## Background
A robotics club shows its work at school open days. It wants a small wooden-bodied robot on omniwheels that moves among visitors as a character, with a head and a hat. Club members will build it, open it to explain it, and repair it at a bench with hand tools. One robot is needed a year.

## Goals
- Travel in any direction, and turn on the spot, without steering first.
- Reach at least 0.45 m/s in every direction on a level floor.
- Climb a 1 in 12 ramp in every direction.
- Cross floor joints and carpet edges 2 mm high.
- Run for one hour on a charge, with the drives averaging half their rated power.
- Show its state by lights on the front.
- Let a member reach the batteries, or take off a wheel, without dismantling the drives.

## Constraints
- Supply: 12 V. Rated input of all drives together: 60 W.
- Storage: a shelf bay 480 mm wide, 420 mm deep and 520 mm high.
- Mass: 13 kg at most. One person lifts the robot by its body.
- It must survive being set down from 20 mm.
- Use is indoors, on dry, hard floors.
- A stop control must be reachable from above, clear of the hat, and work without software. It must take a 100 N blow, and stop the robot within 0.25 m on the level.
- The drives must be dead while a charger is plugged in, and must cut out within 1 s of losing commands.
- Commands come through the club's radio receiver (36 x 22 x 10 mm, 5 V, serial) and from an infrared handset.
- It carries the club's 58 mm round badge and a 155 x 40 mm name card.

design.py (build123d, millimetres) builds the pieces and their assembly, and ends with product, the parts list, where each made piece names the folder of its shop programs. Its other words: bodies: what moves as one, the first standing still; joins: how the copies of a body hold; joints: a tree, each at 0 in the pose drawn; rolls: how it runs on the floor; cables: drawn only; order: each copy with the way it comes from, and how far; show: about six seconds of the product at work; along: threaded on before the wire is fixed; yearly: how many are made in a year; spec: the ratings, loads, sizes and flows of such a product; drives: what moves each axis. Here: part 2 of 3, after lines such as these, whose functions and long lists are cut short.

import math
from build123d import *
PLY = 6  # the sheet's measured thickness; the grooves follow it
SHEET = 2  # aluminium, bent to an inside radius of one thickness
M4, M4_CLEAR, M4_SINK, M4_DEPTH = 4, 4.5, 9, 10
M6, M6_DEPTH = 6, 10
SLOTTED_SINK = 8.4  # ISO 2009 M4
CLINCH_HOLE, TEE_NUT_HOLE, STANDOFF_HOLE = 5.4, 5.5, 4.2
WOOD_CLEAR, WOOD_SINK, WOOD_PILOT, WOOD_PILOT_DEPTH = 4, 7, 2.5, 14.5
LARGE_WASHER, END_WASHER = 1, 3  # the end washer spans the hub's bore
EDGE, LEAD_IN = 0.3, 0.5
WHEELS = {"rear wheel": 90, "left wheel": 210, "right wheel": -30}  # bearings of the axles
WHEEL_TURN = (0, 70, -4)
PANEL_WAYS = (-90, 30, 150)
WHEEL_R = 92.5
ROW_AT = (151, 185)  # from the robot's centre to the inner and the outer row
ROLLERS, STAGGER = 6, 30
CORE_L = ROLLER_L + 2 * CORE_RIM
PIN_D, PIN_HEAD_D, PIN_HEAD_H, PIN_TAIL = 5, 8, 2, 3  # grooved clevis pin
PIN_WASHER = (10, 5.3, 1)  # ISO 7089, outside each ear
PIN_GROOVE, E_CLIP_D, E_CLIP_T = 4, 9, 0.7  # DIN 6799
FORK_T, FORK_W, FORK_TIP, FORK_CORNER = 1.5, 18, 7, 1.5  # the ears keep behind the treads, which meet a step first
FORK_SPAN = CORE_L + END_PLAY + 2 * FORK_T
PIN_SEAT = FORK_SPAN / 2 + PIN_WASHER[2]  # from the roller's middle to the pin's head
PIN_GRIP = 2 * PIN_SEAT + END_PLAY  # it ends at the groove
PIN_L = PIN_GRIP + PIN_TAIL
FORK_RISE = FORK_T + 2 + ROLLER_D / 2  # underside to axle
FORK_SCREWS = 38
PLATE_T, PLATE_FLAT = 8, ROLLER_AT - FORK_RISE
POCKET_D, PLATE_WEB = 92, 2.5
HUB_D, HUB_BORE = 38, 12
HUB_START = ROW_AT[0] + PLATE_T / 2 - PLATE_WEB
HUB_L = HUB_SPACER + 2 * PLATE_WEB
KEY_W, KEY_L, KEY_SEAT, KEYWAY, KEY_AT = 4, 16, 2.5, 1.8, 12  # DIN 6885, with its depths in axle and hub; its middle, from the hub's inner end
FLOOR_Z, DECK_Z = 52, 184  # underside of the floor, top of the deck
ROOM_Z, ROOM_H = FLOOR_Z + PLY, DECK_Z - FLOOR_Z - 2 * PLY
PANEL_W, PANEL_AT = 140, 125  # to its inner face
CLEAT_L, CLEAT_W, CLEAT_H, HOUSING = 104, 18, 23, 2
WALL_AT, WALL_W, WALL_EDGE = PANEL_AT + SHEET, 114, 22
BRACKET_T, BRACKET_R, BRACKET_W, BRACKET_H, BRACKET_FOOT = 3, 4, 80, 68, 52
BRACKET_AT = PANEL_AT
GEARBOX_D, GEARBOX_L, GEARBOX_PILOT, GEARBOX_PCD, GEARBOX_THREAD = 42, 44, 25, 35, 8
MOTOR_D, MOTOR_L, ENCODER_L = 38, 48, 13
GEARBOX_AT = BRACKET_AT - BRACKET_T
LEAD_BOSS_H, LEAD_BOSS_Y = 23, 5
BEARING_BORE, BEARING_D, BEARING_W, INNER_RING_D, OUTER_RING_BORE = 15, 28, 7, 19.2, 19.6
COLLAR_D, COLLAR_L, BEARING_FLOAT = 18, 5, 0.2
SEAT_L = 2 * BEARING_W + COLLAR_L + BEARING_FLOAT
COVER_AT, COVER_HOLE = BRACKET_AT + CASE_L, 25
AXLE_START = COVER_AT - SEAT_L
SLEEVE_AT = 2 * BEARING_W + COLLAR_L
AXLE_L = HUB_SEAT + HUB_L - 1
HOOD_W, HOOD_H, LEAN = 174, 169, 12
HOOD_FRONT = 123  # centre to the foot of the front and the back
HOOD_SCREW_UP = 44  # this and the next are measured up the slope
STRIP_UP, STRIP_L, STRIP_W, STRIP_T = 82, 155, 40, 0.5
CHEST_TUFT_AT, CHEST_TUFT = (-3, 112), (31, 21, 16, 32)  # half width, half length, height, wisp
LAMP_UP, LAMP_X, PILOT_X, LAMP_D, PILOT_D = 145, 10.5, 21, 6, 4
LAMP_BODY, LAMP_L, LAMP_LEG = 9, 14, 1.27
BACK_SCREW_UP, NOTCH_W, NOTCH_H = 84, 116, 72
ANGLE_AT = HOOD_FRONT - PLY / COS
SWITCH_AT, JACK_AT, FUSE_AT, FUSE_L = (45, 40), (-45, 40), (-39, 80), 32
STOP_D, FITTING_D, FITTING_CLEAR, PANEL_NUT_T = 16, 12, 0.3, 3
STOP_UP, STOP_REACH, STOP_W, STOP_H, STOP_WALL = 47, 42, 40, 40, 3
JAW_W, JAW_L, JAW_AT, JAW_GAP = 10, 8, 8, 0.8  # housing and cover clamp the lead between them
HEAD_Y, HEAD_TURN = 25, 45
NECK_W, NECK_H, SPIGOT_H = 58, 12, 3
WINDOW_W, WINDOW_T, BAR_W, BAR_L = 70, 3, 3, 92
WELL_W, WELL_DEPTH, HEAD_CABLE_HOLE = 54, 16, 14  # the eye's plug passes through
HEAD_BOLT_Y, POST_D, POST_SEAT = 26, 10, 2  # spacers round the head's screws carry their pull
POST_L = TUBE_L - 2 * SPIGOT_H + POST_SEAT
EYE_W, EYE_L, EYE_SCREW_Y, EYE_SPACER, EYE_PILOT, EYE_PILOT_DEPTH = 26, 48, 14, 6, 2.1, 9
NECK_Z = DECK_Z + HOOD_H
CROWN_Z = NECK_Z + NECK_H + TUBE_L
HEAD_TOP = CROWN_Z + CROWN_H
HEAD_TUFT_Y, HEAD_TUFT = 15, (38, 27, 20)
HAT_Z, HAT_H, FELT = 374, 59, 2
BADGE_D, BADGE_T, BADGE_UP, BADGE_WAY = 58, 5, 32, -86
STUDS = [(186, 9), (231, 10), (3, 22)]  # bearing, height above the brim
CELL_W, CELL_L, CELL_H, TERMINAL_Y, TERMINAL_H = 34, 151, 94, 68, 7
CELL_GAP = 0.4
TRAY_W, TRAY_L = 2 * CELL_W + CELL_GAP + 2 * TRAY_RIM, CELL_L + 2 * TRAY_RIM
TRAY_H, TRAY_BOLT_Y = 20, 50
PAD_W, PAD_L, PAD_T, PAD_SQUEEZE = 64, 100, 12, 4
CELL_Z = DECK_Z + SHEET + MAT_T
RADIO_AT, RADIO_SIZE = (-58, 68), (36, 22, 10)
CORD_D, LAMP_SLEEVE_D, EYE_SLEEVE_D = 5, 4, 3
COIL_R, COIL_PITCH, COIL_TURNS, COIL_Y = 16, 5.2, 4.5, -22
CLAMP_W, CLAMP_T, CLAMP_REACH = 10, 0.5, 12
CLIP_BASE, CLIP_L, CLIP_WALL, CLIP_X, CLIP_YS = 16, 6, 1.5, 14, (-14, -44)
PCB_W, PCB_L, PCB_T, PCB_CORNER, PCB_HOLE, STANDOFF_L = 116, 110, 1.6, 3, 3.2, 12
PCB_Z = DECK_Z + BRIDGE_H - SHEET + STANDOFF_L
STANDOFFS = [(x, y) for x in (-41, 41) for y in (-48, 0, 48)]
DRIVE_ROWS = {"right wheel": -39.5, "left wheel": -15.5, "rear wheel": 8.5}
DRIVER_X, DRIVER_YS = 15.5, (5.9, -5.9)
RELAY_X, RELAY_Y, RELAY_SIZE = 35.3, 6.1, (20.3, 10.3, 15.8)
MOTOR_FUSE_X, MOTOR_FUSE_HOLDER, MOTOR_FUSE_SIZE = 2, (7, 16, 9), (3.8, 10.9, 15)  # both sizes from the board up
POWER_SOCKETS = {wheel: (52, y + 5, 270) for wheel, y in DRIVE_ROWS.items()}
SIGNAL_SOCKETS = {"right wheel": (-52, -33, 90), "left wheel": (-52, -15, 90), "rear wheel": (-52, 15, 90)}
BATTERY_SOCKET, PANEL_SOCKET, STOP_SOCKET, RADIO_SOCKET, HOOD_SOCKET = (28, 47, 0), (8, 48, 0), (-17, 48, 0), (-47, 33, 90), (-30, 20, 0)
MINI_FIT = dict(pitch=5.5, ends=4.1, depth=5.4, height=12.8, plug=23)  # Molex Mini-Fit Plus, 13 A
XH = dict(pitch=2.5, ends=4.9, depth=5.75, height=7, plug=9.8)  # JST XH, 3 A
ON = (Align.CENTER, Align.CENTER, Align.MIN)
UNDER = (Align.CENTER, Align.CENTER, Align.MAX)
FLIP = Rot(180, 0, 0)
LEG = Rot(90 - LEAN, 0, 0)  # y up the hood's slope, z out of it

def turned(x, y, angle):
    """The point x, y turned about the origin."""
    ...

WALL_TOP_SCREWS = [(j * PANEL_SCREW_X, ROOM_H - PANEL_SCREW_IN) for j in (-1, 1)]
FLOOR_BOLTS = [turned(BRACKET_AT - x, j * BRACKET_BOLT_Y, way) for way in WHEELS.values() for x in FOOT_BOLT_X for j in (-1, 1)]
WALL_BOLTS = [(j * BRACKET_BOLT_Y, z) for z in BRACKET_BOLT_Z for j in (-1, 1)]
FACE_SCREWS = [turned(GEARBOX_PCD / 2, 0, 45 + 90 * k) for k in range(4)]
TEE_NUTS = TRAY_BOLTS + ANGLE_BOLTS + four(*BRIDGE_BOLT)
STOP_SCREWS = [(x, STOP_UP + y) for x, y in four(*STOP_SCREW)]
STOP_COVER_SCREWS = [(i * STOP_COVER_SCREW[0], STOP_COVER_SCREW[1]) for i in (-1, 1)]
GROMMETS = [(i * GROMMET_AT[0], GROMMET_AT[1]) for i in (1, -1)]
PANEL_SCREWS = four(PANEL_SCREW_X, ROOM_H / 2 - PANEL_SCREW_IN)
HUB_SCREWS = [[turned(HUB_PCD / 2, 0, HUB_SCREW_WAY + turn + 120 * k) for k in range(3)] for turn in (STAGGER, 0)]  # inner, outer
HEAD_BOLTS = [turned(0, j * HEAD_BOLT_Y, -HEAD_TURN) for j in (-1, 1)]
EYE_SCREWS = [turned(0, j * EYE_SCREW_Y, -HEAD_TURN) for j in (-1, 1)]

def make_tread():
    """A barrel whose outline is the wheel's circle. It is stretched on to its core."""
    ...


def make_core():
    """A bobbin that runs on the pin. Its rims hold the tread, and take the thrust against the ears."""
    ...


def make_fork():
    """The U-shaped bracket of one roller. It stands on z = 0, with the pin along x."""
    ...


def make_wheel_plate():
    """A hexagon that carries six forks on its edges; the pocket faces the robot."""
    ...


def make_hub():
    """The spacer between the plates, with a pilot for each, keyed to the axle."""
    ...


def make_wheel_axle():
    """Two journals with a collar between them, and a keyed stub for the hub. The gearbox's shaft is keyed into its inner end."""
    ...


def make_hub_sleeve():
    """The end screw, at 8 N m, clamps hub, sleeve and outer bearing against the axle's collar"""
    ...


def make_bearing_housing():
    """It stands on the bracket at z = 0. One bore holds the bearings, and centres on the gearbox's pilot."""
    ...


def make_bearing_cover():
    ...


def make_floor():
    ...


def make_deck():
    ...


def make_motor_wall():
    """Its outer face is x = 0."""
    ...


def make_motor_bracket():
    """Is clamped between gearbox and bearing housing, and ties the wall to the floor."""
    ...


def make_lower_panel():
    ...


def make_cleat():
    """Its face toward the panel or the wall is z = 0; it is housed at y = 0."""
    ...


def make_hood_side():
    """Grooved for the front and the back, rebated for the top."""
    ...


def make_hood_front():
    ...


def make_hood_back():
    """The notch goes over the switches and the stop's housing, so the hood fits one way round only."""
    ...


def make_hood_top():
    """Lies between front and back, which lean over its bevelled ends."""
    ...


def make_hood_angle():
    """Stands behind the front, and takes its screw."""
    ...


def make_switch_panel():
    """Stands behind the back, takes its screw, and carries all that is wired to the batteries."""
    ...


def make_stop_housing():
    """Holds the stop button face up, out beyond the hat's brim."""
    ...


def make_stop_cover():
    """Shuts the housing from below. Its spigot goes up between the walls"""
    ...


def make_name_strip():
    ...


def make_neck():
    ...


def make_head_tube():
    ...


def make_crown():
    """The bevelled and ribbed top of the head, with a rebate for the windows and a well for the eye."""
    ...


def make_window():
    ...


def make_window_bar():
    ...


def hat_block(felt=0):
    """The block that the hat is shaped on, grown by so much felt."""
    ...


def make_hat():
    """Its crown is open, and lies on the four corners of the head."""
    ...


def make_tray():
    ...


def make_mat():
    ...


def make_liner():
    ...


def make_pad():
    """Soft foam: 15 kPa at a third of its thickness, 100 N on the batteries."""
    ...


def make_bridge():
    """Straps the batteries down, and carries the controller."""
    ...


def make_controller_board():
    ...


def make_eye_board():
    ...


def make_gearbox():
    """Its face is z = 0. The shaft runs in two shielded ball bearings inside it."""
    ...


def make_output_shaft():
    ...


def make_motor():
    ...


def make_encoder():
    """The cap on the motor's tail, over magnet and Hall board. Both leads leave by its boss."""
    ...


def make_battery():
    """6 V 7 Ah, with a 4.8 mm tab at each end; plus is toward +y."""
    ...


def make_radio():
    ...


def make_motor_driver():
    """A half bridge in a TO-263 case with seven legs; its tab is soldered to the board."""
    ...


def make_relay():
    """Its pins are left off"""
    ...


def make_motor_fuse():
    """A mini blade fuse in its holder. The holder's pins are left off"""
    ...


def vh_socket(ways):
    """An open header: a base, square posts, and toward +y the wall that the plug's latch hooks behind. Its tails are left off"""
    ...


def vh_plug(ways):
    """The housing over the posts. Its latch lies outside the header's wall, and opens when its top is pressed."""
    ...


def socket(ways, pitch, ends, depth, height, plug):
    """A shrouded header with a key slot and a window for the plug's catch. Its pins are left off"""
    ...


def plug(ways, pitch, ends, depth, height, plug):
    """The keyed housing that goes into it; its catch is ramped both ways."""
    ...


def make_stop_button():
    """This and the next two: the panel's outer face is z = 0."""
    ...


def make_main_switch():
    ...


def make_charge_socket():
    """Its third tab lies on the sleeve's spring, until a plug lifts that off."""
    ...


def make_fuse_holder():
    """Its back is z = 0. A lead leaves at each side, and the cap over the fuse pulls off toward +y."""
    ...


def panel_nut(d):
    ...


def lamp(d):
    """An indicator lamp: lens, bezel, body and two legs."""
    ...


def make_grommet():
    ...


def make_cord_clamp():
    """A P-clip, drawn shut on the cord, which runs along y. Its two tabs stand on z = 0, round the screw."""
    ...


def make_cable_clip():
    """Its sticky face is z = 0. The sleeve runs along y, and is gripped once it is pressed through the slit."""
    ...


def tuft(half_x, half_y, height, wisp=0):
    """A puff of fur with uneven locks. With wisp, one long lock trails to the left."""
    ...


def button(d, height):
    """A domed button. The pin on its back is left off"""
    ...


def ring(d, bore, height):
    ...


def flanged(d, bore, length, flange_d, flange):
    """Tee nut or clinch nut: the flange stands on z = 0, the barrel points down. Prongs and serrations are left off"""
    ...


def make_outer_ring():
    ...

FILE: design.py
def make_inner_ring():
    with BuildPart() as inner:
        add(ring(INNER_RING_D, BEARING_BORE, BEARING_W))
        chamfer(inner.edges().filter_by(GeomType.CIRCLE).group_by(SortBy.RADIUS)[0], EDGE)
    return inner.part


def make_key():
    with BuildPart() as key:
        with BuildSketch(Plane.YZ):
            SlotOverall(KEY_L - 0.02, KEY_W - 0.02, rotation=90)
        extrude(amount=KEY_W)
    return key.part


def make_clevis_pin():
    """The head bears on z = 0; the shank, h11, points down."""
    with BuildPart() as pin:
        Cylinder(PIN_HEAD_D / 2, PIN_HEAD_H, align=ON)
        Cylinder(PIN_D / 2 - 0.02, PIN_L, align=UNDER)
        rims = pin.edges().filter_by(GeomType.CIRCLE).group_by(Axis.Z)
        chamfer(rims[0] + rims[-1], 2 * LEAD_IN)
        with BuildSketch(Plane.XY.offset(-PIN_GRIP)):
            Circle(PIN_D / 2)
            Circle(PIN_GROOVE / 2, mode=Mode.SUBTRACT)
        extrude(amount=-E_CLIP_T - 0.05, mode=Mode.SUBTRACT)
    return pin.part


def make_e_clip():
    """Its mouth is toward +x."""
    with BuildPart() as clip:
        with BuildSketch():
            Circle(E_CLIP_D / 2)
            Circle(PIN_GROOVE / 2, mode=Mode.SUBTRACT)
            Rectangle(E_CLIP_D, 0.84 * PIN_GROOVE, align=(Align.MIN, Align.CENTER), mode=Mode.SUBTRACT)
        extrude(amount=E_CLIP_T)
    return clip.part


def screw(d, length, head, tip=0, slotted=False):
    """head: its outline from the shank outward and up."""
    with BuildPart() as bolt:
        with BuildSketch(Plane.XZ):
            end = [(0.1, -length), (d / 2, tip - length)] if tip else [(0.39 * d, -length), (d / 2, 0.12 * d - length)]
            Polygon((0, head[-1][1]), (0, -length), *end, *head, align=None)
        revolve(axis=Axis.Z)
        with BuildSketch(Plane.XY.offset(head[-1][1])):
            if slotted:
                Rectangle(3 * d, 0.25 * d)
            else:
                RegularPolygon(0.3 * d, 6, major_radius=False)
        extrude(amount=-(0.25 if slotted else 0.35) * d, mode=Mode.SUBTRACT)
    return bolt.part


def button_screw(length):
    return screw(4, length, [(2, 0), (3.8, 0), (3.8, 0.35), (3.4, 0.95), (2.6, 1.7), (1.55, 2.2)])


def make_end_screw():
    return screw(M6, 12, [(3, 0), (5.25, 0), (5.25, 0.5), (4.7, 1.35), (3.7, 2.5), (2.3, 3.3)])


def cap_screw(length):
    return screw(4, length, [(2, 0), (3.5, 0), (3.5, 3.6), (3.15, 4)])


def pan_screw(d, length, head_d, head_h, tip=0):
    return screw(d, length, [(d / 2, 0), (head_d / 2, 0), (head_d / 2, head_h / 2), (0.3 * head_d, head_h)], tip)


def sunk_screw(d, length, head_d, tip=0, slotted=False):
    return screw(d, length, [(d / 2, (d - head_d) / 2), (head_d / 2, 0)], tip, slotted)


# ---------------------------------------------------------------- Places
SIDES = [Rot(0, 0, way) for way in WHEELS.values()]  # x points out along an axle
AXLES = [side * Pos(0, 0, WHEEL_R) * Rot(0, 90, 0) for side in SIDES]  # z points out along it
HUBS = [axle * Rot(0, 0, turn) for axle, turn in zip(AXLES, WHEEL_TURN)]
ROWS = [hub * Pos(0, 0, at) * Rot(0, 0, turn) for hub in HUBS for at, turn in zip(ROW_AT, (STAGGER, 0))]
FORKS = [row * Rot(0, 0, 360 / ROLLERS * k) * Pos(PLATE_FLAT, 0, 0) * Plane.YZ.location for row in ROWS for k in range(ROLLERS)]
SPINDLES = [fork * Pos(0, 0, FORK_RISE) * Rot(0, 90, 0) for fork in FORKS]
BEARINGS = [Pos(0, 0, AXLE_START + k * (BEARING_W + COLLAR_L)) for k in range(2)]
BOTH = (Rot(0, 0, 0), Rot(0, 0, 180))
PANELS = [Rot(0, 0, way) * Pos(PANEL_AT, 0, ROOM_Z + ROOM_H / 2) * Plane.YZ.location for way in PANEL_WAYS]
FRONT, BACK = SLOPES = [half * Pos(0, -HOOD_FRONT, DECK_Z) * LEG for half in BOTH]
HOOD_SCREWS = [FRONT * Pos(0, HOOD_SCREW_UP, 0), BACK * Pos(0, BACK_SCREW_UP, 0)]
KNEES = [half * Pos(0, -ANGLE_AT, DECK_Z) for half in BOTH]
CONSOLE = KNEES[1] * LEG  # the switch panel's outer face
STOP_HOUSING = CONSOLE * Pos(0, STOP_UP, 0) * LEG.inverse()
STOP = STOP_HOUSING * Pos(0, -STOP_REACH, STOP_H / 2)
FUSE = CONSOLE * Pos(*FUSE_AT, -SHEET) * Rot(0, 180, 0)
HEAD = Pos(0, HEAD_Y, 0)
SQUARE = HEAD * Rot(0, 0, HEAD_TURN)
EYE_Z = HEAD_TOP - WELL_DEPTH + EYE_SPACER
EYE_SOCKET = HEAD * Pos(0, 0, EYE_Z) * FLIP
CELLS = [half * Pos((CELL_W + CELL_GAP) / 2, 0, CELL_Z) for half in BOTH]
WALLS = [side * Plane.YZ.location for side in SIDES]
LINERS = [Rot(0, 0, 90 * k) * Pos(SHEET - across / 2, 0, DECK_Z + TRAY_H - 1) * Plane.YZ.location for k, across in enumerate((TRAY_W, TRAY_L) * 2)]
CLIPS = [Pos(CLIP_X, y, NECK_Z - PLY) * FLIP for y in CLIP_YS]
CLAMP = Pos(0, HEAD_Y - HEAD_BOLT_Y, NECK_Z - PLY - LARGE_WASHER) * FLIP  # under the head's front screw
WALL_SPOTS = [at * Pos(y, ROOM_Z + z, 0) for at in WALLS for y, z in WALL_BOLTS]


def on_board(x, y, turn):
    return Pos(x, y, PCB_Z + PCB_T) * Rot(0, 0, turn)


def on_hat(way, height):
    """A place on the felt, at that bearing and height above the brim; z points outward."""
    point, normal = hat_block(FELT).find_intersection_points(Axis((0, 0, height), (*turned(1, 0, way), 0)))[-1]
    return HEAD * Pos(0, 0, HAT_Z) * Plane(point, z_dir=normal).location * Pos(0, 0, -0.2)


if __name__ == "__main__":
    tread, core, pin, e_clip, fork, plate, hub = make_tread(), make_core(), make_clevis_pin(), make_e_clip(), make_fork(), make_wheel_plate(), make_hub()
    axle, key, case, cover, inner_ring, outer_ring = make_wheel_axle(), make_key(), make_bearing_housing(), make_bearing_cover(), make_inner_ring(), make_outer_ring()
    wall, bracket, panel, cleat = make_motor_wall(), make_motor_bracket(), make_lower_panel(), make_cleat()
    hood_side, window, grommet, battery = make_hood_side(), make_window(), make_grommet(), make_battery()
    gearbox, shaft, motor, encoder, liner = make_gearbox(), make_output_shaft(), make_motor(), make_encoder(), make_liner()
    clinch_nut, tee_nut = flanged(CLINCH_HOLE, M4, 0.9, 7.9, 2), flanged(TEE_NUT_HOLE + 0.04, M4, 5, 15, 1)
    end_washer, large_washer = ring(17, 6.4, END_WASHER), ring(12, 4.3, LARGE_WASHER)
    sleeve, pin_washer, relay, motor_fuse = make_hub_sleeve(), ring(*PIN_WASHER), make_relay(), make_motor_fuse()
    standoff, spacer, post = ring(STANDOFF_HOLE, 3, STANDOFF_L), ring(6, 3.2, EYE_SPACER), ring(POST_D, 4.3, POST_L)
    m4x8, m4x10, m4x30, m4x80, end_screw = button_screw(8), button_screw(10), button_screw(30), cap_screw(80), make_end_screw()
    sunk_m4, slotted_m4, wood_screw = sunk_screw(M4, 12, 8.96), sunk_screw(M4, 12, SLOTTED_SINK, slotted=True), sunk_screw(3.5, 20, WOOD_SINK, tip=4.2, slotted=True)
    m3x6, eye_screw = pan_screw(3, 6, 5.6, 2.4), pan_screw(2.9, 16, 5.5, 2.4, tip=2.3)
    deck_screw, stop_screw = pan_screw(3.5, 16, 6.6, 2.9, tip=2.8), pan_screw(3.5, 13, 6.6, 2.9, tip=2.8)
    power_socket, power_plug, signal_socket, signal_plug = vh_socket(2), vh_plug(2), socket(4, **XH), plug(4, **XH)
    big_lamp, small_lamp, nut_12, stud, clip, driver = lamp(LAMP_D), lamp(PILOT_D), panel_nut(FITTING_D), button(5, 2), make_cable_clip(), make_motor_driver()

    assembly = Compound(children=[
        Pos(0, 0, FLOOR_Z) * make_floor(),  # Floor-1
        Pos(0, 0, DECK_Z - PLY) * make_deck(),  # Deck-1
        *[side * Pos(WALL_AT, 0, ROOM_Z) * wall for side in SIDES],  # Motor wall
        *[side * Pos(BRACKET_AT, 0, ROOM_Z) * bracket for side in SIDES],  # Motor bracket
        *[at * half * Pos(0, -ROOM_H / 2 - HOUSING, 0) * cleat for half in BOTH for at in PANELS],  # Cleat
        *[at * Pos(0, DECK_Z - PLY + HOUSING, PANEL_AT) * BOTH[1] * cleat for at in WALLS],  # Cleat
        *[at * panel for at in PANELS],  # Lower panel
        *[at * Pos(x, y, PLY) * wood_screw for at in PANELS for x, y in PANEL_SCREWS],  # Panel screw
        *[Pos(x, y, FLOOR_Z) * FLIP * sunk_m4 for x, y in FLOOR_BOLTS],  # Floor screw
        *[Pos(x, y, ROOM_Z + BRACKET_T) * clinch_nut for x, y in FLOOR_BOLTS],  # Foot nut
        *[at * Pos(0, 0, WALL_AT) * m4x8 for at in WALL_SPOTS],  # Wall screw
        *[at * Pos(0, 0, GEARBOX_AT) * FLIP * clinch_nut for at in WALL_SPOTS],  # Wall nut
        *[at * Pos(y, ROOM_Z + z, WALL_AT) * deck_screw for at in WALLS for y, z in WALL_TOP_SCREWS],  # Deck screw

        *[at * Pos(0, 0, GEARBOX_AT) * gearbox for at in AXLES],  # Gearbox
        *[at * Pos(0, 0, GEARBOX_AT - GEARBOX_L) * motor for at in AXLES],  # Motor
        *[at * Pos(0, 0, GEARBOX_AT - GEARBOX_L - MOTOR_L) * encoder for at in AXLES],  # Encoder
        *[at * Pos(0, 0, GEARBOX_AT) * shaft for at in HUBS],  # Output shaft
        *[at * Pos(0, 0, BRACKET_AT) * case for at in AXLES],  # Bearing housing
        *[at * seat * outer_ring for at in AXLES for seat in BEARINGS],  # Bearing outer ring
        *[at * seat * inner_ring for at in HUBS for seat in BEARINGS],  # Bearing inner ring
        *[at * Pos(0, 0, COVER_AT) * cover for at in AXLES],  # Bearing cover
        *[at * Pos(x, y, COVER_AT + SHEET) * m4x30 for at in AXLES for x, y in FACE_SCREWS],  # Gearbox screw

        *[at * Pos(0, 0, AXLE_START) * axle for at in HUBS],  # Wheel axle
        *[at * Pos(0, 0, AXLE_START + SLEEVE_AT) * sleeve for at in HUBS],  # Hub sleeve
        *[at * Pos(HUB_BORE / 2 - KEY_SEAT, 0, HUB_START + KEY_AT) * key for at in HUBS],  # Key
        *[at * Pos(0, 0, HUB_START) * hub for at in HUBS],  # Hub
        *[at * Pos(0, 0, HUB_START + HUB_L) * end_washer for at in HUBS],  # End washer
        *[at * Pos(0, 0, HUB_START + HUB_L + END_WASHER) * end_screw for at in HUBS],  # End screw
        *[at * plate for at in ROWS],  # Wheel plate
        *[at * Pos(x, y, PLATE_T / 2) * (Pos() if k % 2 else Pos(0, 0, -PLATE_WEB) * FLIP) * m4x10 for k, at in enumerate(ROWS) for x, y in HUB_SCREWS[1]],  # Plate screw
        *[at * fork for at in FORKS],  # Roller bracket
        *[at * Pos(i * FORK_SCREWS / 2, 0, FORK_T) * m4x10 for at in FORKS for i in (-1, 1)],  # Bracket screw
        *[at * tread for at in SPINDLES],  # Tread
        *[at * core for at in SPINDLES],  # Roller core
        *[at * end * Pos(0, 0, FORK_SPAN / 2) * pin_washer for at in SPINDLES for end in (Pos(), FLIP)],  # Axle washer
        *[at * Pos(0, 0, PIN_SEAT) * pin for at in SPINDLES],  # Roller axle
        *[at * Pos(0, 0, PIN_SEAT - PIN_GRIP - E_CLIP_T) * e_clip for at in SPINDLES],  # Axle clip

        *[Pos(x, y, DECK_Z - PLY) * FLIP * tee_nut for x, y in TEE_NUTS],  # Tee nut
        *[Pos(x, y, DECK_Z + SHEET) * m4x10 for x, y in TEE_NUTS],  # Mounting screw
        *[Pos(x, y, DECK_Z - PLY) * grommet for x, y in GROMMETS],  # Grommet
        Pos(0, 0, DECK_Z) * make_tray(),  # Battery tray-1
        Pos(0, 0, DECK_Z + SHEET) * make_mat(),  # Battery mat-1
        *[at * liner for at in LINERS],  # Tray liner
        *[at * battery for at in CELLS],  # Battery
        Pos(0, 0, CELL_Z + CELL_H - PAD_SQUEEZE) * make_pad(),  # Battery pad-1
        Pos(0, 0, DECK_Z) * make_bridge(),  # Battery bridge-1
        *[Pos(x, y, PCB_Z - STANDOFF_L) * standoff for x, y in STANDOFFS],  # Standoff
        Pos(0, 0, PCB_Z) * make_controller_board(),  # Controller board-1
        *[Pos(x, y, PCB_Z + PCB_T) * m3x6 for x, y in STANDOFFS],  # Board screw
        *[on_board(DRIVER_X, row + y, 0) * driver for row in DRIVE_ROWS.values() for y in DRIVER_YS],  # Motor driver
        *[on_board(RELAY_X, row + RELAY_Y, 0) * relay for row in DRIVE_ROWS.values()],  # Relay
        *[on_board(MOTOR_FUSE_X, row, 0) * motor_fuse for row in DRIVE_ROWS.values()],  # Motor fuse
        *[on_board(*at) * power_socket for at in POWER_SOCKETS.values()],  # Power socket
        *[on_board(*at) * power_plug for at in POWER_SOCKETS.values()],  # Power plug
        *[on_board(*at) * signal_socket for at in SIGNAL_SOCKETS.values()],  # Signal socket
        *[on_board(*at) * signal_plug for at in SIGNAL_SOCKETS.values()],  # Signal plug
        on_board(*BATTERY_SOCKET) * socket(2, **MINI_FIT),  # Battery socket-1
        on_board(*BATTERY_SOCKET) * plug(2, **MINI_FIT),  # Battery plug-1
        on_board(*PANEL_SOCKET) * vh_socket(5),  # Panel socket-1
        on_board(*PANEL_SOCKET) * vh_plug(5),  # Panel plug-1
        on_board(*HOOD_SOCKET) * socket(8, **XH),  # Hood socket-1
        on_board(*HOOD_SOCKET) * plug(8, **XH),  # Hood plug-1
        on_board(*RADIO_SOCKET) * socket(3, **XH),  # Radio socket-1
        on_board(*RADIO_SOCKET) * plug(3, **XH),  # Radio plug-1
        on_board(*STOP_SOCKET) * socket(5, **XH),  # Stop socket-1
        on_board(*STOP_SOCKET) * plug(5, **XH),  # Stop plug-1
        Pos(*RADIO_AT, DECK_Z) * make_radio(),  # Radio receiver-1

        KNEES[1] * make_switch_panel(),  # Switch panel-1
        CONSOLE * Pos(*SWITCH_AT, 0) * make_main_switch(),  # Main switch-1
        CONSOLE * Pos(*JACK_AT, 0) * make_charge_socket(),  # Charge socket-1
        CONSOLE * Pos(*SWITCH_AT, 0) * nut_12,  # Panel nut-1
        CONSOLE * Pos(*JACK_AT, -SHEET - PANEL_NUT_T) * nut_12,  # Panel nut-2
        FUSE * make_fuse_holder(),  # Fuse holder-1
        STOP_HOUSING * make_stop_housing(),  # Stop housing-1
        *[CONSOLE * Pos(x, up, -SHEET) * FLIP * stop_screw for x, up in STOP_SCREWS],  # Stop screw
        STOP_HOUSING * make_stop_cover(),  # Stop cover-1
        *[STOP_HOUSING * Pos(x, y, -STOP_H / 2) * FLIP * stop_screw for x, y in STOP_COVER_SCREWS],  # Stop screw
        STOP * make_stop_button(),  # Stop button-1
        STOP * Pos(0, 0, -STOP_WALL - PANEL_NUT_T) * panel_nut(STOP_D),  # Stop nut-1

        KNEES[0] * make_hood_angle(),  # Hood angle-1
        *[at * Pos(0, 0, -PLY - SHEET) * FLIP * clinch_nut for at in HOOD_SCREWS],  # Hood nut
        *[at * slotted_m4 for at in HOOD_SCREWS],  # Hood screw
        *[half * Pos(-HOOD_W / 2, 0, DECK_Z) * Plane.YZ.location * hood_side for half in BOTH],  # Hood side
        FRONT * make_hood_front(),  # Hood front-1
        BACK * make_hood_back(),  # Hood back-1
        Pos(0, 0, NECK_Z - PLY) * make_hood_top(),  # Hood top-1
        FRONT * Pos(0, STRIP_UP, 0) * make_name_strip(),  # Name strip-1
        FRONT * Pos(*CHEST_TUFT_AT, 0) * tuft(*CHEST_TUFT),  # Chest tuft-1
        FRONT * Pos(-LAMP_X, LAMP_UP, 0) * big_lamp,  # Red lamp-1
        FRONT * Pos(LAMP_X, LAMP_UP, 0) * big_lamp,  # Green lamp-1
        *[FRONT * Pos(i * PILOT_X, LAMP_UP, 0) * small_lamp for i in (-1, 1)],  # Pilot lamp
        *[at * clip for at in CLIPS],  # Cable clip
        CLAMP * make_cord_clamp(),  # Cord clamp-1

        SQUARE * Pos(0, 0, NECK_Z) * make_neck(),  # Neck-1
        SQUARE * Pos(0, 0, NECK_Z + NECK_H) * make_head_tube(),  # Head tube-1
        *[SQUARE * Pos(x, y, CROWN_Z - SPIGOT_H - POST_L) * post for x, y in HEAD_BOLTS],  # Head spacer
        SQUARE * Pos(0, 0, CROWN_Z) * make_crown(),  # Crown-1
        *[SQUARE * Pos(x, y, HEAD_TOP - WELL_DEPTH) * tee_nut for x, y in HEAD_BOLTS],  # Crown nut
        *[SQUARE * Pos(x, y, NECK_Z - PLY - LARGE_WASHER) * large_washer for x, y in HEAD_BOLTS],  # Head washer
        *[SQUARE * Pos(x, y, NECK_Z - PLY - LARGE_WASHER - tabs) * FLIP * m4x80 for (x, y), tabs in zip(HEAD_BOLTS, (2 * CLAMP_T, 0))],  # Head screw
        *[SQUARE * Pos(x, y, EYE_Z - EYE_SPACER) * spacer for x, y in EYE_SCREWS],  # Eye spacer
        HEAD * Pos(0, 0, EYE_Z) * make_eye_board(),  # Eye board-1
        EYE_SOCKET * socket(3, **XH),  # Eye socket-1
        EYE_SOCKET * plug(3, **XH),  # Eye plug-1
        *[SQUARE * Pos(x, y, EYE_Z + PCB_T) * eye_screw for x, y in EYE_SCREWS],  # Eye screw
        HEAD * Pos(0, 0, HEAD_TOP - WINDOW_T) * make_window_bar(),  # Window bar-1
        *[HEAD * half * Pos(0, 0, HEAD_TOP - WINDOW_T) * window for half in BOTH],  # Window
        HEAD * Pos(0, HEAD_TUFT_Y, HEAD_TOP) * tuft(*HEAD_TUFT),  # Head tuft-1
        HEAD * Pos(0, 0, HAT_Z) * make_hat(),  # Hat-1
        on_hat(BADGE_WAY, BADGE_UP) * button(BADGE_D, BADGE_T),  # Badge-1
        *[on_hat(*at) * stud for at in STUDS],  # Hat stud
    ])


def made(name, material, finish):
    return {name: {"folder": name.lower().replace(" ", "_"), "material": material, "finish": finish}}


def bought(what, *names, **more):
    return {name: {"bought": what, **more} for name in names}


def thread(male, d, pitch, start, end, at=(0, 0)):
    return {"male": male, "d": d, "pitch": pitch, "from": [*at, start], "to": [*at, end]}


def copy(name, *numbers):
    return [f"{name}-{n}" for n in numbers]


def run(name, count, group=0):
    """The copies of one group, where each group has count of them."""
    return copy(name, *range(group * count + 1, (group + 1) * count + 1))


def spot(place, *point):
    return list((place * Pos(*point)).position)


def way(place, *direction):
    return [round(c, 6) for c in (place * Pos(*direction)).position - place.position]


UP, DOWN = [0, 0, 1], [0, 0, -1]
GEARMOTOR = "DC gear motor 42 mm, 12 V 20 W, 84:1, 1.6 N m at 52 rpm, keyed 8 mm shaft, with Hall encoder"
ALUMINIUM, BENT = "aluminium 6061-T6", "aluminium 5052-H32"

pieces = {
    **made("Floor", "plywood", "maple"),
    **made("Deck", "plywood", "maple"),
    **made("Lower panel", "plywood", "#c9853f cherry"),
    **made("Cleat", "beech", "beech"),
    **made("Motor wall", BENT, "aluminium"),
    **made("Motor bracket", BENT, "aluminium"),
    **made("Bearing housing", ALUMINIUM, "aluminium"),
    **made("Bearing cover", BENT, "aluminium"),
    **made("Wheel axle", "steel C45", "blackened steel"),
    **made("Hub sleeve", "steel C45", "blackened steel"),
    **made("Hub", ALUMINIUM, "#37302e anodised aluminium"),
    **made("Wheel plate", ALUMINIUM, "#37302e anodised aluminium"),
    **made("Roller bracket", "mild steel S235", "zinc steel"),
    **made("Tread", "TPU", "#e6dcb0 rubber"),
    **made("Roller core", "acetal (POM)", "white plastic"),
    **made("Battery tray", BENT, "aluminium"),
    **made("Battery mat", "rubber EPDM", "black rubber"),
    **made("Tray liner", "foam", "dark grey foam"),
    **made("Battery pad", "foam", "dark grey foam"),
    **made("Battery bridge", BENT, "aluminium"),
    **made("Controller board", "FR4", "green plastic"),
    **made("Eye board", "FR4", "green plastic"),
    **made("Hood angle", BENT, "aluminium"),
    **made("Switch panel", BENT, "aluminium"),
    **made("Stop housing", "PA12", "yellow plastic"),
    **made("Stop cover", "PA12", "yellow plastic"),
    **made("Hood side", "plywood", "#cf9440 oak"),
    **made("Hood front", "plywood", "#cf9440 oak"),
    **made("Hood back", "plywood", "#cf9440 oak"),
    **made("Hood top", "plywood", "#cf9440 oak"),
    **made("Name strip", "card", "#efe6c0 paper"),
    **made("Neck", "plywood", "oak"),
    **made("Head tube", "aluminium 6063-T6", "aluminium"),
    **made("Crown", "plywood", "maple"),
    **made("Window", "acrylic", "black plastic"),  # the black grade that passes infrared
    **made("Window bar", ALUMINIUM, "aluminium"),
    **made("Hat", "felt", "#1f1d1c felt"),
    **bought(GEARMOTOR, "Gearbox", material="steel", finish="blackened steel", grams=270, threads=[thread(False, M4, 0.7, 0, 1 - GEARBOX_THREAD, at) for at in FACE_SCREWS]),
    **bought(GEARMOTOR, "Output shaft", material="steel", finish="steel", grams=14),
    **bought(GEARMOTOR, "Motor", material="steel", finish="zinc steel", grams=200),
    **bought(GEARMOTOR, "Encoder", material="ABS", finish="black plastic", grams=20),
    **bought("grooved clevis pin 5 x 67, usable length 64, head 8 x 2, heat-treated steel with a yield of 400 MPa or more, zinc-plated", "Roller axle", material="steel", finish="zinc steel", grams=10.7),
    **bought("parallel key DIN 6885 A, 4 x 4 x 16", "Key", material="steel", finish="steel", grams=1.9),
    **bought("thick washer DIN 7349, 6.4 x 17 x 3", "End washer", material="steel", finish="blackened steel", grams=4.6),
    **bought("slotted countersunk screw ISO 2009 M4 x 12", "Hood screw", material="steel", finish="zinc steel", grams=1.3, threads=[thread(True, M4, 0.7, -2.2, -12)]),
    **bought("sealed lead-acid battery 6 V 7 Ah", "Battery", material="ABS", finish="dark grey plastic", grams=1050),
    **bought("2.4 GHz radio receiver module, 5 V 0.2 W, serial output", "Radio receiver", material="ABS", finish="black plastic", grams=9),
    **bought("half-bridge chip BTN8982TA, 40 V 44 A, with fault output and thermal cut-out", "Motor driver", material="PA6", finish="black plastic", grams=1.5),
    **bought("changeover relay Omron G5Q-1, 12 V coil, 30 V 5 A", "Relay", material="PBT-GF30", finish="black plastic", grams=6.5),
    **bought("board-mounted holder for a mini blade fuse, and mini blade fuse 32 V 3 A", "Motor fuse", material="PA6", finish="black plastic", grams=2),
    **bought("JST VH 2-way header, 10 A", "Power socket", material="PA6", finish="white plastic", grams=0.8),
    **bought("JST VH 2-way crimp housing, 10 A", "Power plug", material="PA6", finish="white plastic", grams=0.8),
    **bought("JST XH 4-way header, 3 A", "Signal socket", material="PA6", finish="white plastic", grams=0.5),
    **bought("JST XH 4-way crimp housing, 3 A", "Signal plug", material="PA6", finish="white plastic", grams=0.5),
    **bought("Molex Mini-Fit Plus 2-way header, 13 A", "Battery socket", material="PA6", finish="white plastic", grams=1),
    **bought("Molex Mini-Fit Plus 2-way crimp housing, 13 A", "Battery plug", material="PA6", finish="white plastic", grams=1.2),
    **bought("JST VH 5-way header, 10 A", "Panel socket", material="PA6", finish="white plastic", grams=1.9),
    **bought("JST VH 5-way crimp housing, 10 A", "Panel plug", material="PA6", finish="white plastic", grams=1.9),
    **bought("JST XH 8-way header, 3 A", "Hood socket", material="PA6", finish="white plastic", grams=0.9),

    **bought("JST XH 8-way crimp housing, 3 A", "Hood plug", material="PA6", finish="white plastic", grams=0.9),
    **bought("JST XH 3-way header, 3 A", "Radio socket", "Eye socket", material="PA6", finish="white plastic", grams=0.4),
    **bought("JST XH 3-way crimp housing, 3 A", "Radio plug", "Eye plug", material="PA6", finish="white plastic", grams=0.4),
    **bought("JST XH 5-way header, 3 A", "Stop socket", material="PA6", finish="white plastic", grams=0.6),
    **bought("JST XH 5-way crimp housing, 3 A", "Stop plug", material="PA6", finish="white plastic", grams=0.6),
    **bought("latching mushroom stop button 16 mm, 2 NC with direct opening, 24 V 3 A", "Stop button", material="PC", finish="red plastic", grams=20, threads=[thread(True, STOP_D, 1, 0, -14)]),
    **bought("toggle switch 12 mm, SPST, 24 V 15 A", "Main switch", material="PA6", finish="chrome", grams=22, threads=[thread(True, FITTING_D, 1, 7, -SHEET)]),
    **bought("in-line fuse holder with cap, and blade fuse 32 V 10 A", "Fuse holder", material="PVC", finish="black plastic", grams=10),
    **bought("DC panel socket 5.5 x 2.1, M12, 24 V 5 A, with break contact", "Charge socket", material="brass", finish="chrome", grams=7, threads=[thread(True, FITTING_D, 1, 0, -13)]),
    **bought("panel nut M12 x 1", "Panel nut", material="brass", finish="chrome", grams=2.7, threads=[thread(False, FITTING_D, 1, 0, PANEL_NUT_T)]),
    **bought("panel nut M16 x 1", "Stop nut", material="brass", finish="chrome", grams=3.6, threads=[thread(False, STOP_D, 1, 0, PANEL_NUT_T)]),
    **bought("LED panel indicator 6 mm, red, 2 V 10 mA", "Red lamp", material="PC", finish="#a8281e plastic", grams=1),
    **bought("LED panel indicator 6 mm, green, 2 V 10 mA", "Green lamp", material="PC", finish="#24402c plastic", grams=1),
    **bought("LED panel indicator 4 mm, amber, 2 V 10 mA", "Pilot lamp", material="PC", finish="#b0552a plastic", grams=0.5),
    **bought("rubber grommet, bore 16, for a 20 mm hole in a 6 mm panel", "Grommet", material="rubber", finish="black rubber", grams=2),
    **bought("self-adhesive cable clip 16 x 16, for 4 mm", "Cable clip", material="PA6", finish="white plastic", grams=0.7),
    **bought("P-clip cable clamp for 5 mm, 10 wide, M4 hole", "Cord clamp", material="steel", finish="zinc steel", grams=1.8),
    **bought("pronged tee nut M4 x 6", "Tee nut", "Crown nut", material="steel", finish="zinc steel", grams=1.8, threads=[thread(False, M4, 0.7, 1, -5)]),
    **bought("large washer DIN 9021, 4.3 x 12 x 1", "Head washer", material="steel", finish="zinc steel", grams=0.8),
    **bought("aluminium spacer 4.3 x 10 x 50", "Head spacer", material="aluminium", finish="aluminium", grams=8.6),
    **bought("nylon spacer 3.2 x 6 x 6", "Eye spacer", material="PA6", finish="white plastic", grams=0.15),
    **bought("craft fur puff with a tail, 65 mm", "Chest tuft", material="fabric", finish="#7d6a58 felt", grams=2),
    **bought("craft fur puff, 75 mm", "Head tuft", material="fabric", finish="#97876e felt", grams=3),
    **bought("button badge 58 mm with pin", "Badge", material="steel", finish="white paint", grams=9),
    **bought("dome stud 5 mm with pin", "Hat stud", material="brass", finish="chrome", grams=0.25),
    **bought("BEARING 6902", "Bearing inner ring", "Bearing outer ring"),
    **bought("DIN6799 4", "Axle clip", finish="zinc steel"),
    **bought("ISO7089 M5", "Axle washer", finish="zinc steel"),
    **bought("ISO7380 M4x8", "Wall screw", finish="zinc steel"),
    **bought("ISO7380 M4x10", "Bracket screw", "Plate screw", "Mounting screw", finish="zinc steel"),
    **bought("ISO7380 M4x30", "Gearbox screw", finish="zinc steel"),
    **bought("ISO7380 M6x12", "End screw", finish="zinc steel"),
    **bought("ISO10642 M4x12", "Floor screw", finish="zinc steel"),
    **bought("ISO4762 M4x80", "Head screw", finish="zinc steel"),
    **bought("ISO7045 M3x6", "Board screw"),
    **bought("WOOD 3.5x20", "Panel screw"),
    **bought("TAPPING 3.5x16", "Deck screw"),
    **bought("TAPPING 3.5x13", "Stop screw"),
    **bought("TAPPING 2.9x16", "Eye screw"),
    **bought("CLINCH M4", "Foot nut", "Wall nut", "Hood nut"),
    **bought("STANDOFF M3x12", "Standoff"),
}

# ---- What moves: three driven wheels, each with twelve free rollers
PER_WHEEL = {"Output shaft": 1, "Wheel axle": 1, "Bearing inner ring": 2, "Hub sleeve": 1, "Key": 1, "Hub": 1, "End washer": 1, "End screw": 1, "Wheel plate": 2, "Plate screw": 6,
             "Roller bracket": 12, "Bracket screw": 24, "Roller axle": 12, "Axle washer": 24, "Axle clip": 12}
bodies, joints = {"frame": ["Floor-1"]}, []
for w, name in enumerate(WHEELS):
    bodies[name] = [one for piece, count in PER_WHEEL.items() for one in run(piece, count, w)]
    joints.append({"name": name, "type": "hinge", "on": "frame", "moves": name, "at": spot(AXLES[w], 0, 0, AXLE_START + SEAT_L / 2), "axis": way(AXLES[w], 0, 0, 1)})
for n, at in enumerate(SPINDLES):
    name = f"roller {n + 1}"
    bodies[name] = run("Tread", 1, n) + run("Roller core", 1, n)
    joints.append({"name": name, "type": "hinge", "on": list(WHEELS)[n // (2 * ROLLERS)], "moves": name, "at": spot(at, 0, 0, 0), "axis": way(at, 0, 0, 1)})


def tyre(w):
    """The treads of one wheel, beginning level with its axle."""
    numbers = range(2 * ROLLERS * w, 2 * ROLLERS * (w + 1))
    return [f"Tread-{n + 1}" for n in sorted(numbers, key=lambda n: abs(SPINDLES[n].position.Z - WHEEL_R))]


def joined(how, hosts, guests):
    """Each host with its equal share of the guests."""
    return [[guest, hosts[k * len(hosts) // len(guests)], how] for k, guest in enumerate(guests)]


SOCKETS = [*run("Power socket", 3), *run("Signal socket", 3), "Battery socket-1", "Panel socket-1", "Radio socket-1", "Stop socket-1", "Hood socket-1"]
PLUGS = [name.replace("socket", "plug") for name in SOCKETS]
# The screws of the wheels and gearboxes go in with medium thread locker, which has no join of its own
joins = [
    *joined("press", run("Roller core", 36), run("Tread", 36)),
    *joined("press", run("Wheel axle", 3), run("Bearing inner ring", 6)),
    *joined("press", run("Motor bracket", 3), run("Foot nut", 12)),
    *joined("press", run("Motor bracket", 3), run("Wall nut", 12)),
    *joined("press", ["Hood angle-1", "Switch panel-1"], run("Hood nut", 2)),
    *joined("press", ["Deck-1"], run("Tee nut", len(TEE_NUTS))),  # driven in by their prongs
    *joined("snap", ["Deck-1"], run("Grommet", 2)),
    *joined("press", ["Battery bridge-1"], run("Standoff", len(STANDOFFS))),
    *joined("press", ["Crown-1"], run("Crown nut", 2)),
    *joined("glue", ["Floor-1"], run("Cleat", 3)),
    *joined("glue", ["Deck-1"], copy("Cleat", *range(4, 10))),
    *joined("glue", ["Deck-1", "Switch panel-1"], ["Radio receiver-1", "Fuse holder-1"]),  # foam tape, which peels off
    *[[panel, side, "glue"] for side in run("Hood side", 2) for panel in ("Hood front-1", "Hood back-1", "Hood top-1")],
    *joined("glue", ["Hood top-1"], ["Hood front-1", "Hood back-1", *run("Cable clip", 2)]),
    *joined("glue", ["Hood front-1"], ["Name strip-1", "Chest tuft-1", "Red lamp-1", "Green lamp-1", *run("Pilot lamp", 2)]),
    *joined("glue", ["Window bar-1"], [*run("Window", 2), "Head tuft-1"]),
    *joined("rests", ["Crown-1"], run("Window", 2)),  # windows, bar and tuft are a lid, which lifts off the eye
    *joined("solder", ["Controller board-1"], [*SOCKETS, *run("Motor driver", 6), *run("Relay", 3), *run("Motor fuse", 3)]),
    ["Eye socket-1", "Eye board-1", "solder"],
    *joined("snap", [*SOCKETS, "Eye socket-1"], [*PLUGS, "Eye plug-1"]),
    *joined("glue", ["Hat-1"], ["Badge-1", *run("Hat stud", len(STUDS))]),
    ["Battery pad-1", "Battery bridge-1", "glue"],
    *joined("glue", ["Battery tray-1"], ["Battery mat-1", *run("Tray liner", 4)]),
    ["Hat-1", "Crown-1", "rests"],
]


# ---- Order of assembly
def put(what, side=None, travel=20):
    return {"put": what if isinstance(what, list) else [what], **({"from": side, "travel": travel} if side else {})}


def group(name, *steps):
    return {"group": name, "steps": list(steps)}


def roller_steps(n):
    return group(f"roller {n + 1}", put(run("Roller core", 1, n)), put(run("Tread", 1, n), way(SPINDLES[n], 0, 0, 1), CORE_L))


def row_steps(r):
    steps = [put(run("Wheel plate", 1, r))]
    for n in range(r * ROLLERS, (r + 1) * ROLLERS):
        out, ends, washers = way(FORKS[n], 0, 0, 1), [way(SPINDLES[n], 0, 0, z) for z in (1, -1)], run("Axle washer", 2, n)
        steps += [put(run("Roller bracket", 1, n), out), put(run("Bracket screw", 2, n), out, 40), put(f"@roller {n + 1}", out, 35),
                  put(washers[0], ends[0], 5), put(run("Roller axle", 1, n), ends[0], PIN_L + 2), put(washers[1], ends[1], 10), put(run("Axle clip", 1, n), out, 10)]
    return group(f"row {r + 1}", *steps)


def wheel_steps(w):
    steps = [put(run("Hub", 1, w))]
    for r, z in ((2 * w, -1), (2 * w + 1, 1)):
        steps += [put(f"@row {r + 1}", way(AXLES[w], 0, 0, z), 45), put(run("Plate screw", 3, r), way(AXLES[w], 0, 0, z))]
    return group(f"wheel {w + 1}", *steps)


def axle_steps(w):
    bearings = zip(run("Bearing inner ring", 2, w), run("Bearing outer ring", 2, w))
    return group(f"axle {w + 1}", put(run("Wheel axle", 1, w)), *[put(list(rings), way(AXLES[w], 0, 0, z), AXLE_L) for rings, z in zip(bearings, (-1, 1))])


def drive_steps(w):
    out, inward = way(AXLES[w], 0, 0, 1), way(AXLES[w], 0, 0, -1)
    return group(f"drive {w + 1}", put(run("Motor bracket", 1, w)), put(run("Foot nut", 4, w), UP, 5), put(run("Wall nut", 4, w), inward, 5),
                 put(run("Motor wall", 1, w), out, 30), put(run("Wall screw", 4, w), out), put(run("Bearing housing", 1, w), out),
                 put([f"{piece}-{w + 1}" for piece in ("Gearbox", "Motor", "Encoder", "Output shaft")], inward, 85), put(f"@axle {w + 1}", out, 25),
                 put(run("Bearing cover", 1, w), out, 50), put(run("Gearbox screw", 4, w), out, 35))


AHEAD, BEHIND, AFT, INWARD = [way(at, 0, 0, z) for at in SLOPES for z in (1, -1)]
OUTS = [way(at, 0, 0, 1) for at in AXLES]
order = [
    *[roller_steps(n) for n in range(len(SPINDLES))],
    *[row_steps(r) for r in range(len(ROWS))],
    *[steps(w) for w in range(3) for steps in (wheel_steps, axle_steps, drive_steps)],
    group("deck", put("Deck-1"), put(copy("Cleat", *range(4, 10)), DOWN), put(run("Tee nut", len(TEE_NUTS)), DOWN), put(run("Grommet", 2), UP)),
    group("controller", put("Controller board-1"), put(run("Motor driver", 6), UP), put(run("Relay", 3), UP), put(run("Motor fuse", 3), UP), put(SOCKETS, UP)),
    group("bridge", put("Battery bridge-1"), put(run("Standoff", len(STANDOFFS)), DOWN), put("Battery pad-1", DOWN, 110),
          put("@controller", UP), put(run("Board screw", len(STANDOFFS)), UP)),
    group("angle", put("Hood angle-1"), put("Hood nut-1", BEHIND, 5)),
    group("stop", put("Stop housing-1"), put("Stop button-1", UP, 35), put("Stop nut-1", DOWN, 40), put("Stop cover-1", DOWN, 30), put(copy("Stop screw", 5, 6), DOWN)),
    group("switches", put("Switch panel-1"), put("Hood nut-2", INWARD, 5), put("@stop", AFT), put(run("Stop screw", 4), INWARD), put("Charge socket-1", AFT, 25),
          put("Panel nut-2", INWARD), put("Main switch-1", INWARD, 30), put("Panel nut-1", AFT, 25), put("Fuse holder-1", INWARD)),
    group("crown", put("Crown-1"), put(run("Crown nut", 2), UP, 25)),
    group("eye", put("Eye board-1"), put("Eye socket-1", DOWN), put("Eye plug-1", DOWN)),  # the plug is brought up through the head first
    group("lid", put("Window bar-1"), put(run("Window", 2), UP), put("Head tuft-1", UP)),
    group("hood", put("Hood side-1"), put("Hood front-1", [1, 0, 0]), put("Hood back-1", [1, 0, 0]), put("Hood top-1", [1, 0, 0]), put("Hood side-2", [1, 0, 0]),
          put(["Red lamp-1", "Green lamp-1", *run("Pilot lamp", 2)], AHEAD), put("Neck-1", UP), put(run("Head spacer", 2), UP), put("Head tube-1", UP, 60), put("@crown", UP),
          put(run("Head washer", 2), DOWN, 170), put("Cord clamp-1", DOWN, 170), put(run("Head screw", 2), DOWN, 250), put(run("Cable clip", 2), DOWN, 170),
          put(run("Eye spacer", 2), UP), put("@eye", UP, 25), put(run("Eye screw", 2), UP, 30)),
    put("Floor-1"),
    put(run("Cleat", 3), UP),
    *[put(f"@drive {w + 1}", UP, 130) for w in range(3)],
    put(run("Floor screw", len(FLOOR_BOLTS)), DOWN),
    put("@deck", UP, 40),
    *[put(run("Deck screw", 2, w), OUTS[w]) for w in range(3)],
    put("Battery tray-1", UP),
    put(run("Mounting screw", 2), UP, 35),
    put("Battery mat-1", UP, 25),
    put(run("Tray liner", 4), UP),
    put(run("Battery", 2), UP, 30),
    put("@angle", UP), put("@switches", UP),
    put("@bridge", UP, 115),
    put(copy("Mounting screw", *range(3, len(TEE_NUTS) + 1)), UP, 110),
    put("Radio receiver-1", UP),
    put(PLUGS, UP),  # the hood's plug last, with the hood lying beside the robot
    put("@hood", UP, 180),
    put("Hood screw-1", AHEAD), put("Hood screw-2", AFT),
    *[put(what, way(at, 0, 0, 1), 25) for k, at in enumerate(PANELS) for what in (run("Lower panel", 1, k), run("Panel screw", 4, k))],
    *[step for w in range(3) for step in (put(run("Hub sleeve", 1, w), OUTS[w], 45), put(run("Key", 1, w), way(HUBS[w], 1, 0, 0), 10), put(f"@wheel {w + 1}", OUTS[w], 55),
                                          put(run("End washer", 1, w), OUTS[w]), put(run("End screw", 1, w), OUTS[w]))],
    put("Name strip-1", AHEAD), put("Chest tuft-1", AHEAD),
    put("@lid", UP), put("Hat-1", UP, 95),
    put("Badge-1", way(on_hat(BADGE_WAY, BADGE_UP), 0, 0, 1)),
    *[put(run("Hat stud", 1, k), way(on_hat(*at), 0, 0, 1)) for k, at in enumerate(STUDS)],
]


# ---- Wiring
def cable(d, colour, *stations):
    return {"d": d, "finish": f"{colour} plastic", "through": [["frame", list(point), list(heading)] for point, heading in stations]}


def plug_top(at, kind, pin=0, heading=DOWN):
    return spot(on_board(*at), pin * kind["pitch"], 0, kind["plug"]), heading


def tab(at, aside, up, depth):
    """A terminal behind the switch panel."""
    return spot(CONSOLE, at[0] + aside, at[1] + up, -depth)


def arch(start, end, z, bend):
    """Two stations that carry a lead level at height z, from above start to above end, with room for its bends."""
    heading = (Vector(*end[:2]) - Vector(*start[:2])).normalized()
    return [(Vector(*start[:2], z) + heading * bend, heading), (Vector(*end[:2], z) - heading * bend, heading)]


def drive_lead(w, kind, d, colour, sockets, header):
    """From a motor's cap through a grommet of the deck to the controller. kind 0: power, 1: encoder."""
    start = spot(AXLES[w], -LEAD_BOSS_H, LEAD_BOSS_Y * (2 * kind - 1), GEARBOX_AT - GEARBOX_L - MOTOR_L - ENCODER_L / 2)
    hole = [g + o for g, o in zip(GROMMETS[kind], turned(4, 0, 30 + 180 * kind - 120 * w))]
    end = plug_top(sockets[list(WHEELS)[w]], header)
    low, bend, rise = start[2] + 16 + 5 * (3 + (w + 1) % 3 if kind else 2 - w), 3.4 * d, 14 + d * (2 - w)
    return cable(d, colour, (start, UP), ((*start[:2], low - bend), UP), *arch(start, hole, low, bend), ((*hole, low + bend), UP),
                 ((*hole, end[0][2]), UP), *arch(hole, end[0], end[0][2] + rise, rise), end)


def cores(colours, ends, sheath, heading):
    """The stripped end of a sheathed lead. Each core leaves the sheath along heading, and takes its own stations to its terminal."""
    mouth = Plane(sheath, z_dir=heading).location
    starts = [spot(mouth, *turned(CORE_WIRE / 2 / math.sin(math.pi / len(ends)), 0, 360 * k / len(ends)), 0) for k in range(len(ends))]
    return [cable(CORE_WIRE, colour, (start, heading), *stations) for colour, start, stations in zip(colours, starts, ends)]


def coil():
    """The hood's cord, wound upward from the left of its axis until it runs into the clamp."""
    steps, lead = round(8 * COIL_TURNS), COIL_PITCH / (2 * math.pi * COIL_R)
    turns = [Pos(IN_CLAMP[0] - COIL_R, COIL_Y, IN_CLAMP[2] - COIL_PITCH * k / 8) * Rot(0, 0, -45 * k) for k in range(steps, -1, -1)]
    return [(spot(at, COIL_R, 0, 0), way(at, 0, 1, lead)) for at in turns]


RIGHT, LEFT, REARWARD, FORWARD = [1, 0, 0], [-1, 0, 0], [0, 1, 0], [0, -1, 0]
CORE_WIRE, MEDIUM, HEAVY = 1, 2, 2.6  # 0.14, 0.75 and 1.25 mm2
PLUS, LINK_A, LINK_B, MINUS = [spot(at, 0, j * TERMINAL_Y, CELL_H + TERMINAL_H) for at in CELLS for j in (1, -1)]
ANODES, CATHODES = [[spot(FRONT, x, LAMP_UP + j * LAMP_LEG, -LAMP_L) for x in (-PILOT_X, -LAMP_X, LAMP_X, PILOT_X)] for j in (1, -1)]
IN_CLIPS = [spot(at, 0, 0, CLIP_WALL + LAMP_SLEEVE_D / 2) for at in CLIPS]
IN_CLAMP = spot(CLAMP, -CLAMP_REACH, 0, CORD_D / 2 + CLAMP_T)
CORD_START = (HOOD_SOCKET[0] - 7, HOOD_SOCKET[1] - 16, IN_CLAMP[2] - COIL_TURNS * COIL_PITCH)
CORD_END, LAMP_FAN = Vector(IN_CLAMP) + (0, CLAMP_W / 2, 0), Vector(IN_CLIPS[-1]) - (0, CLIP_L / 2, 0)
STOP_FAN = spot(CONSOLE, 0, STOP_UP, JAW_AT + JAW_L + 2)
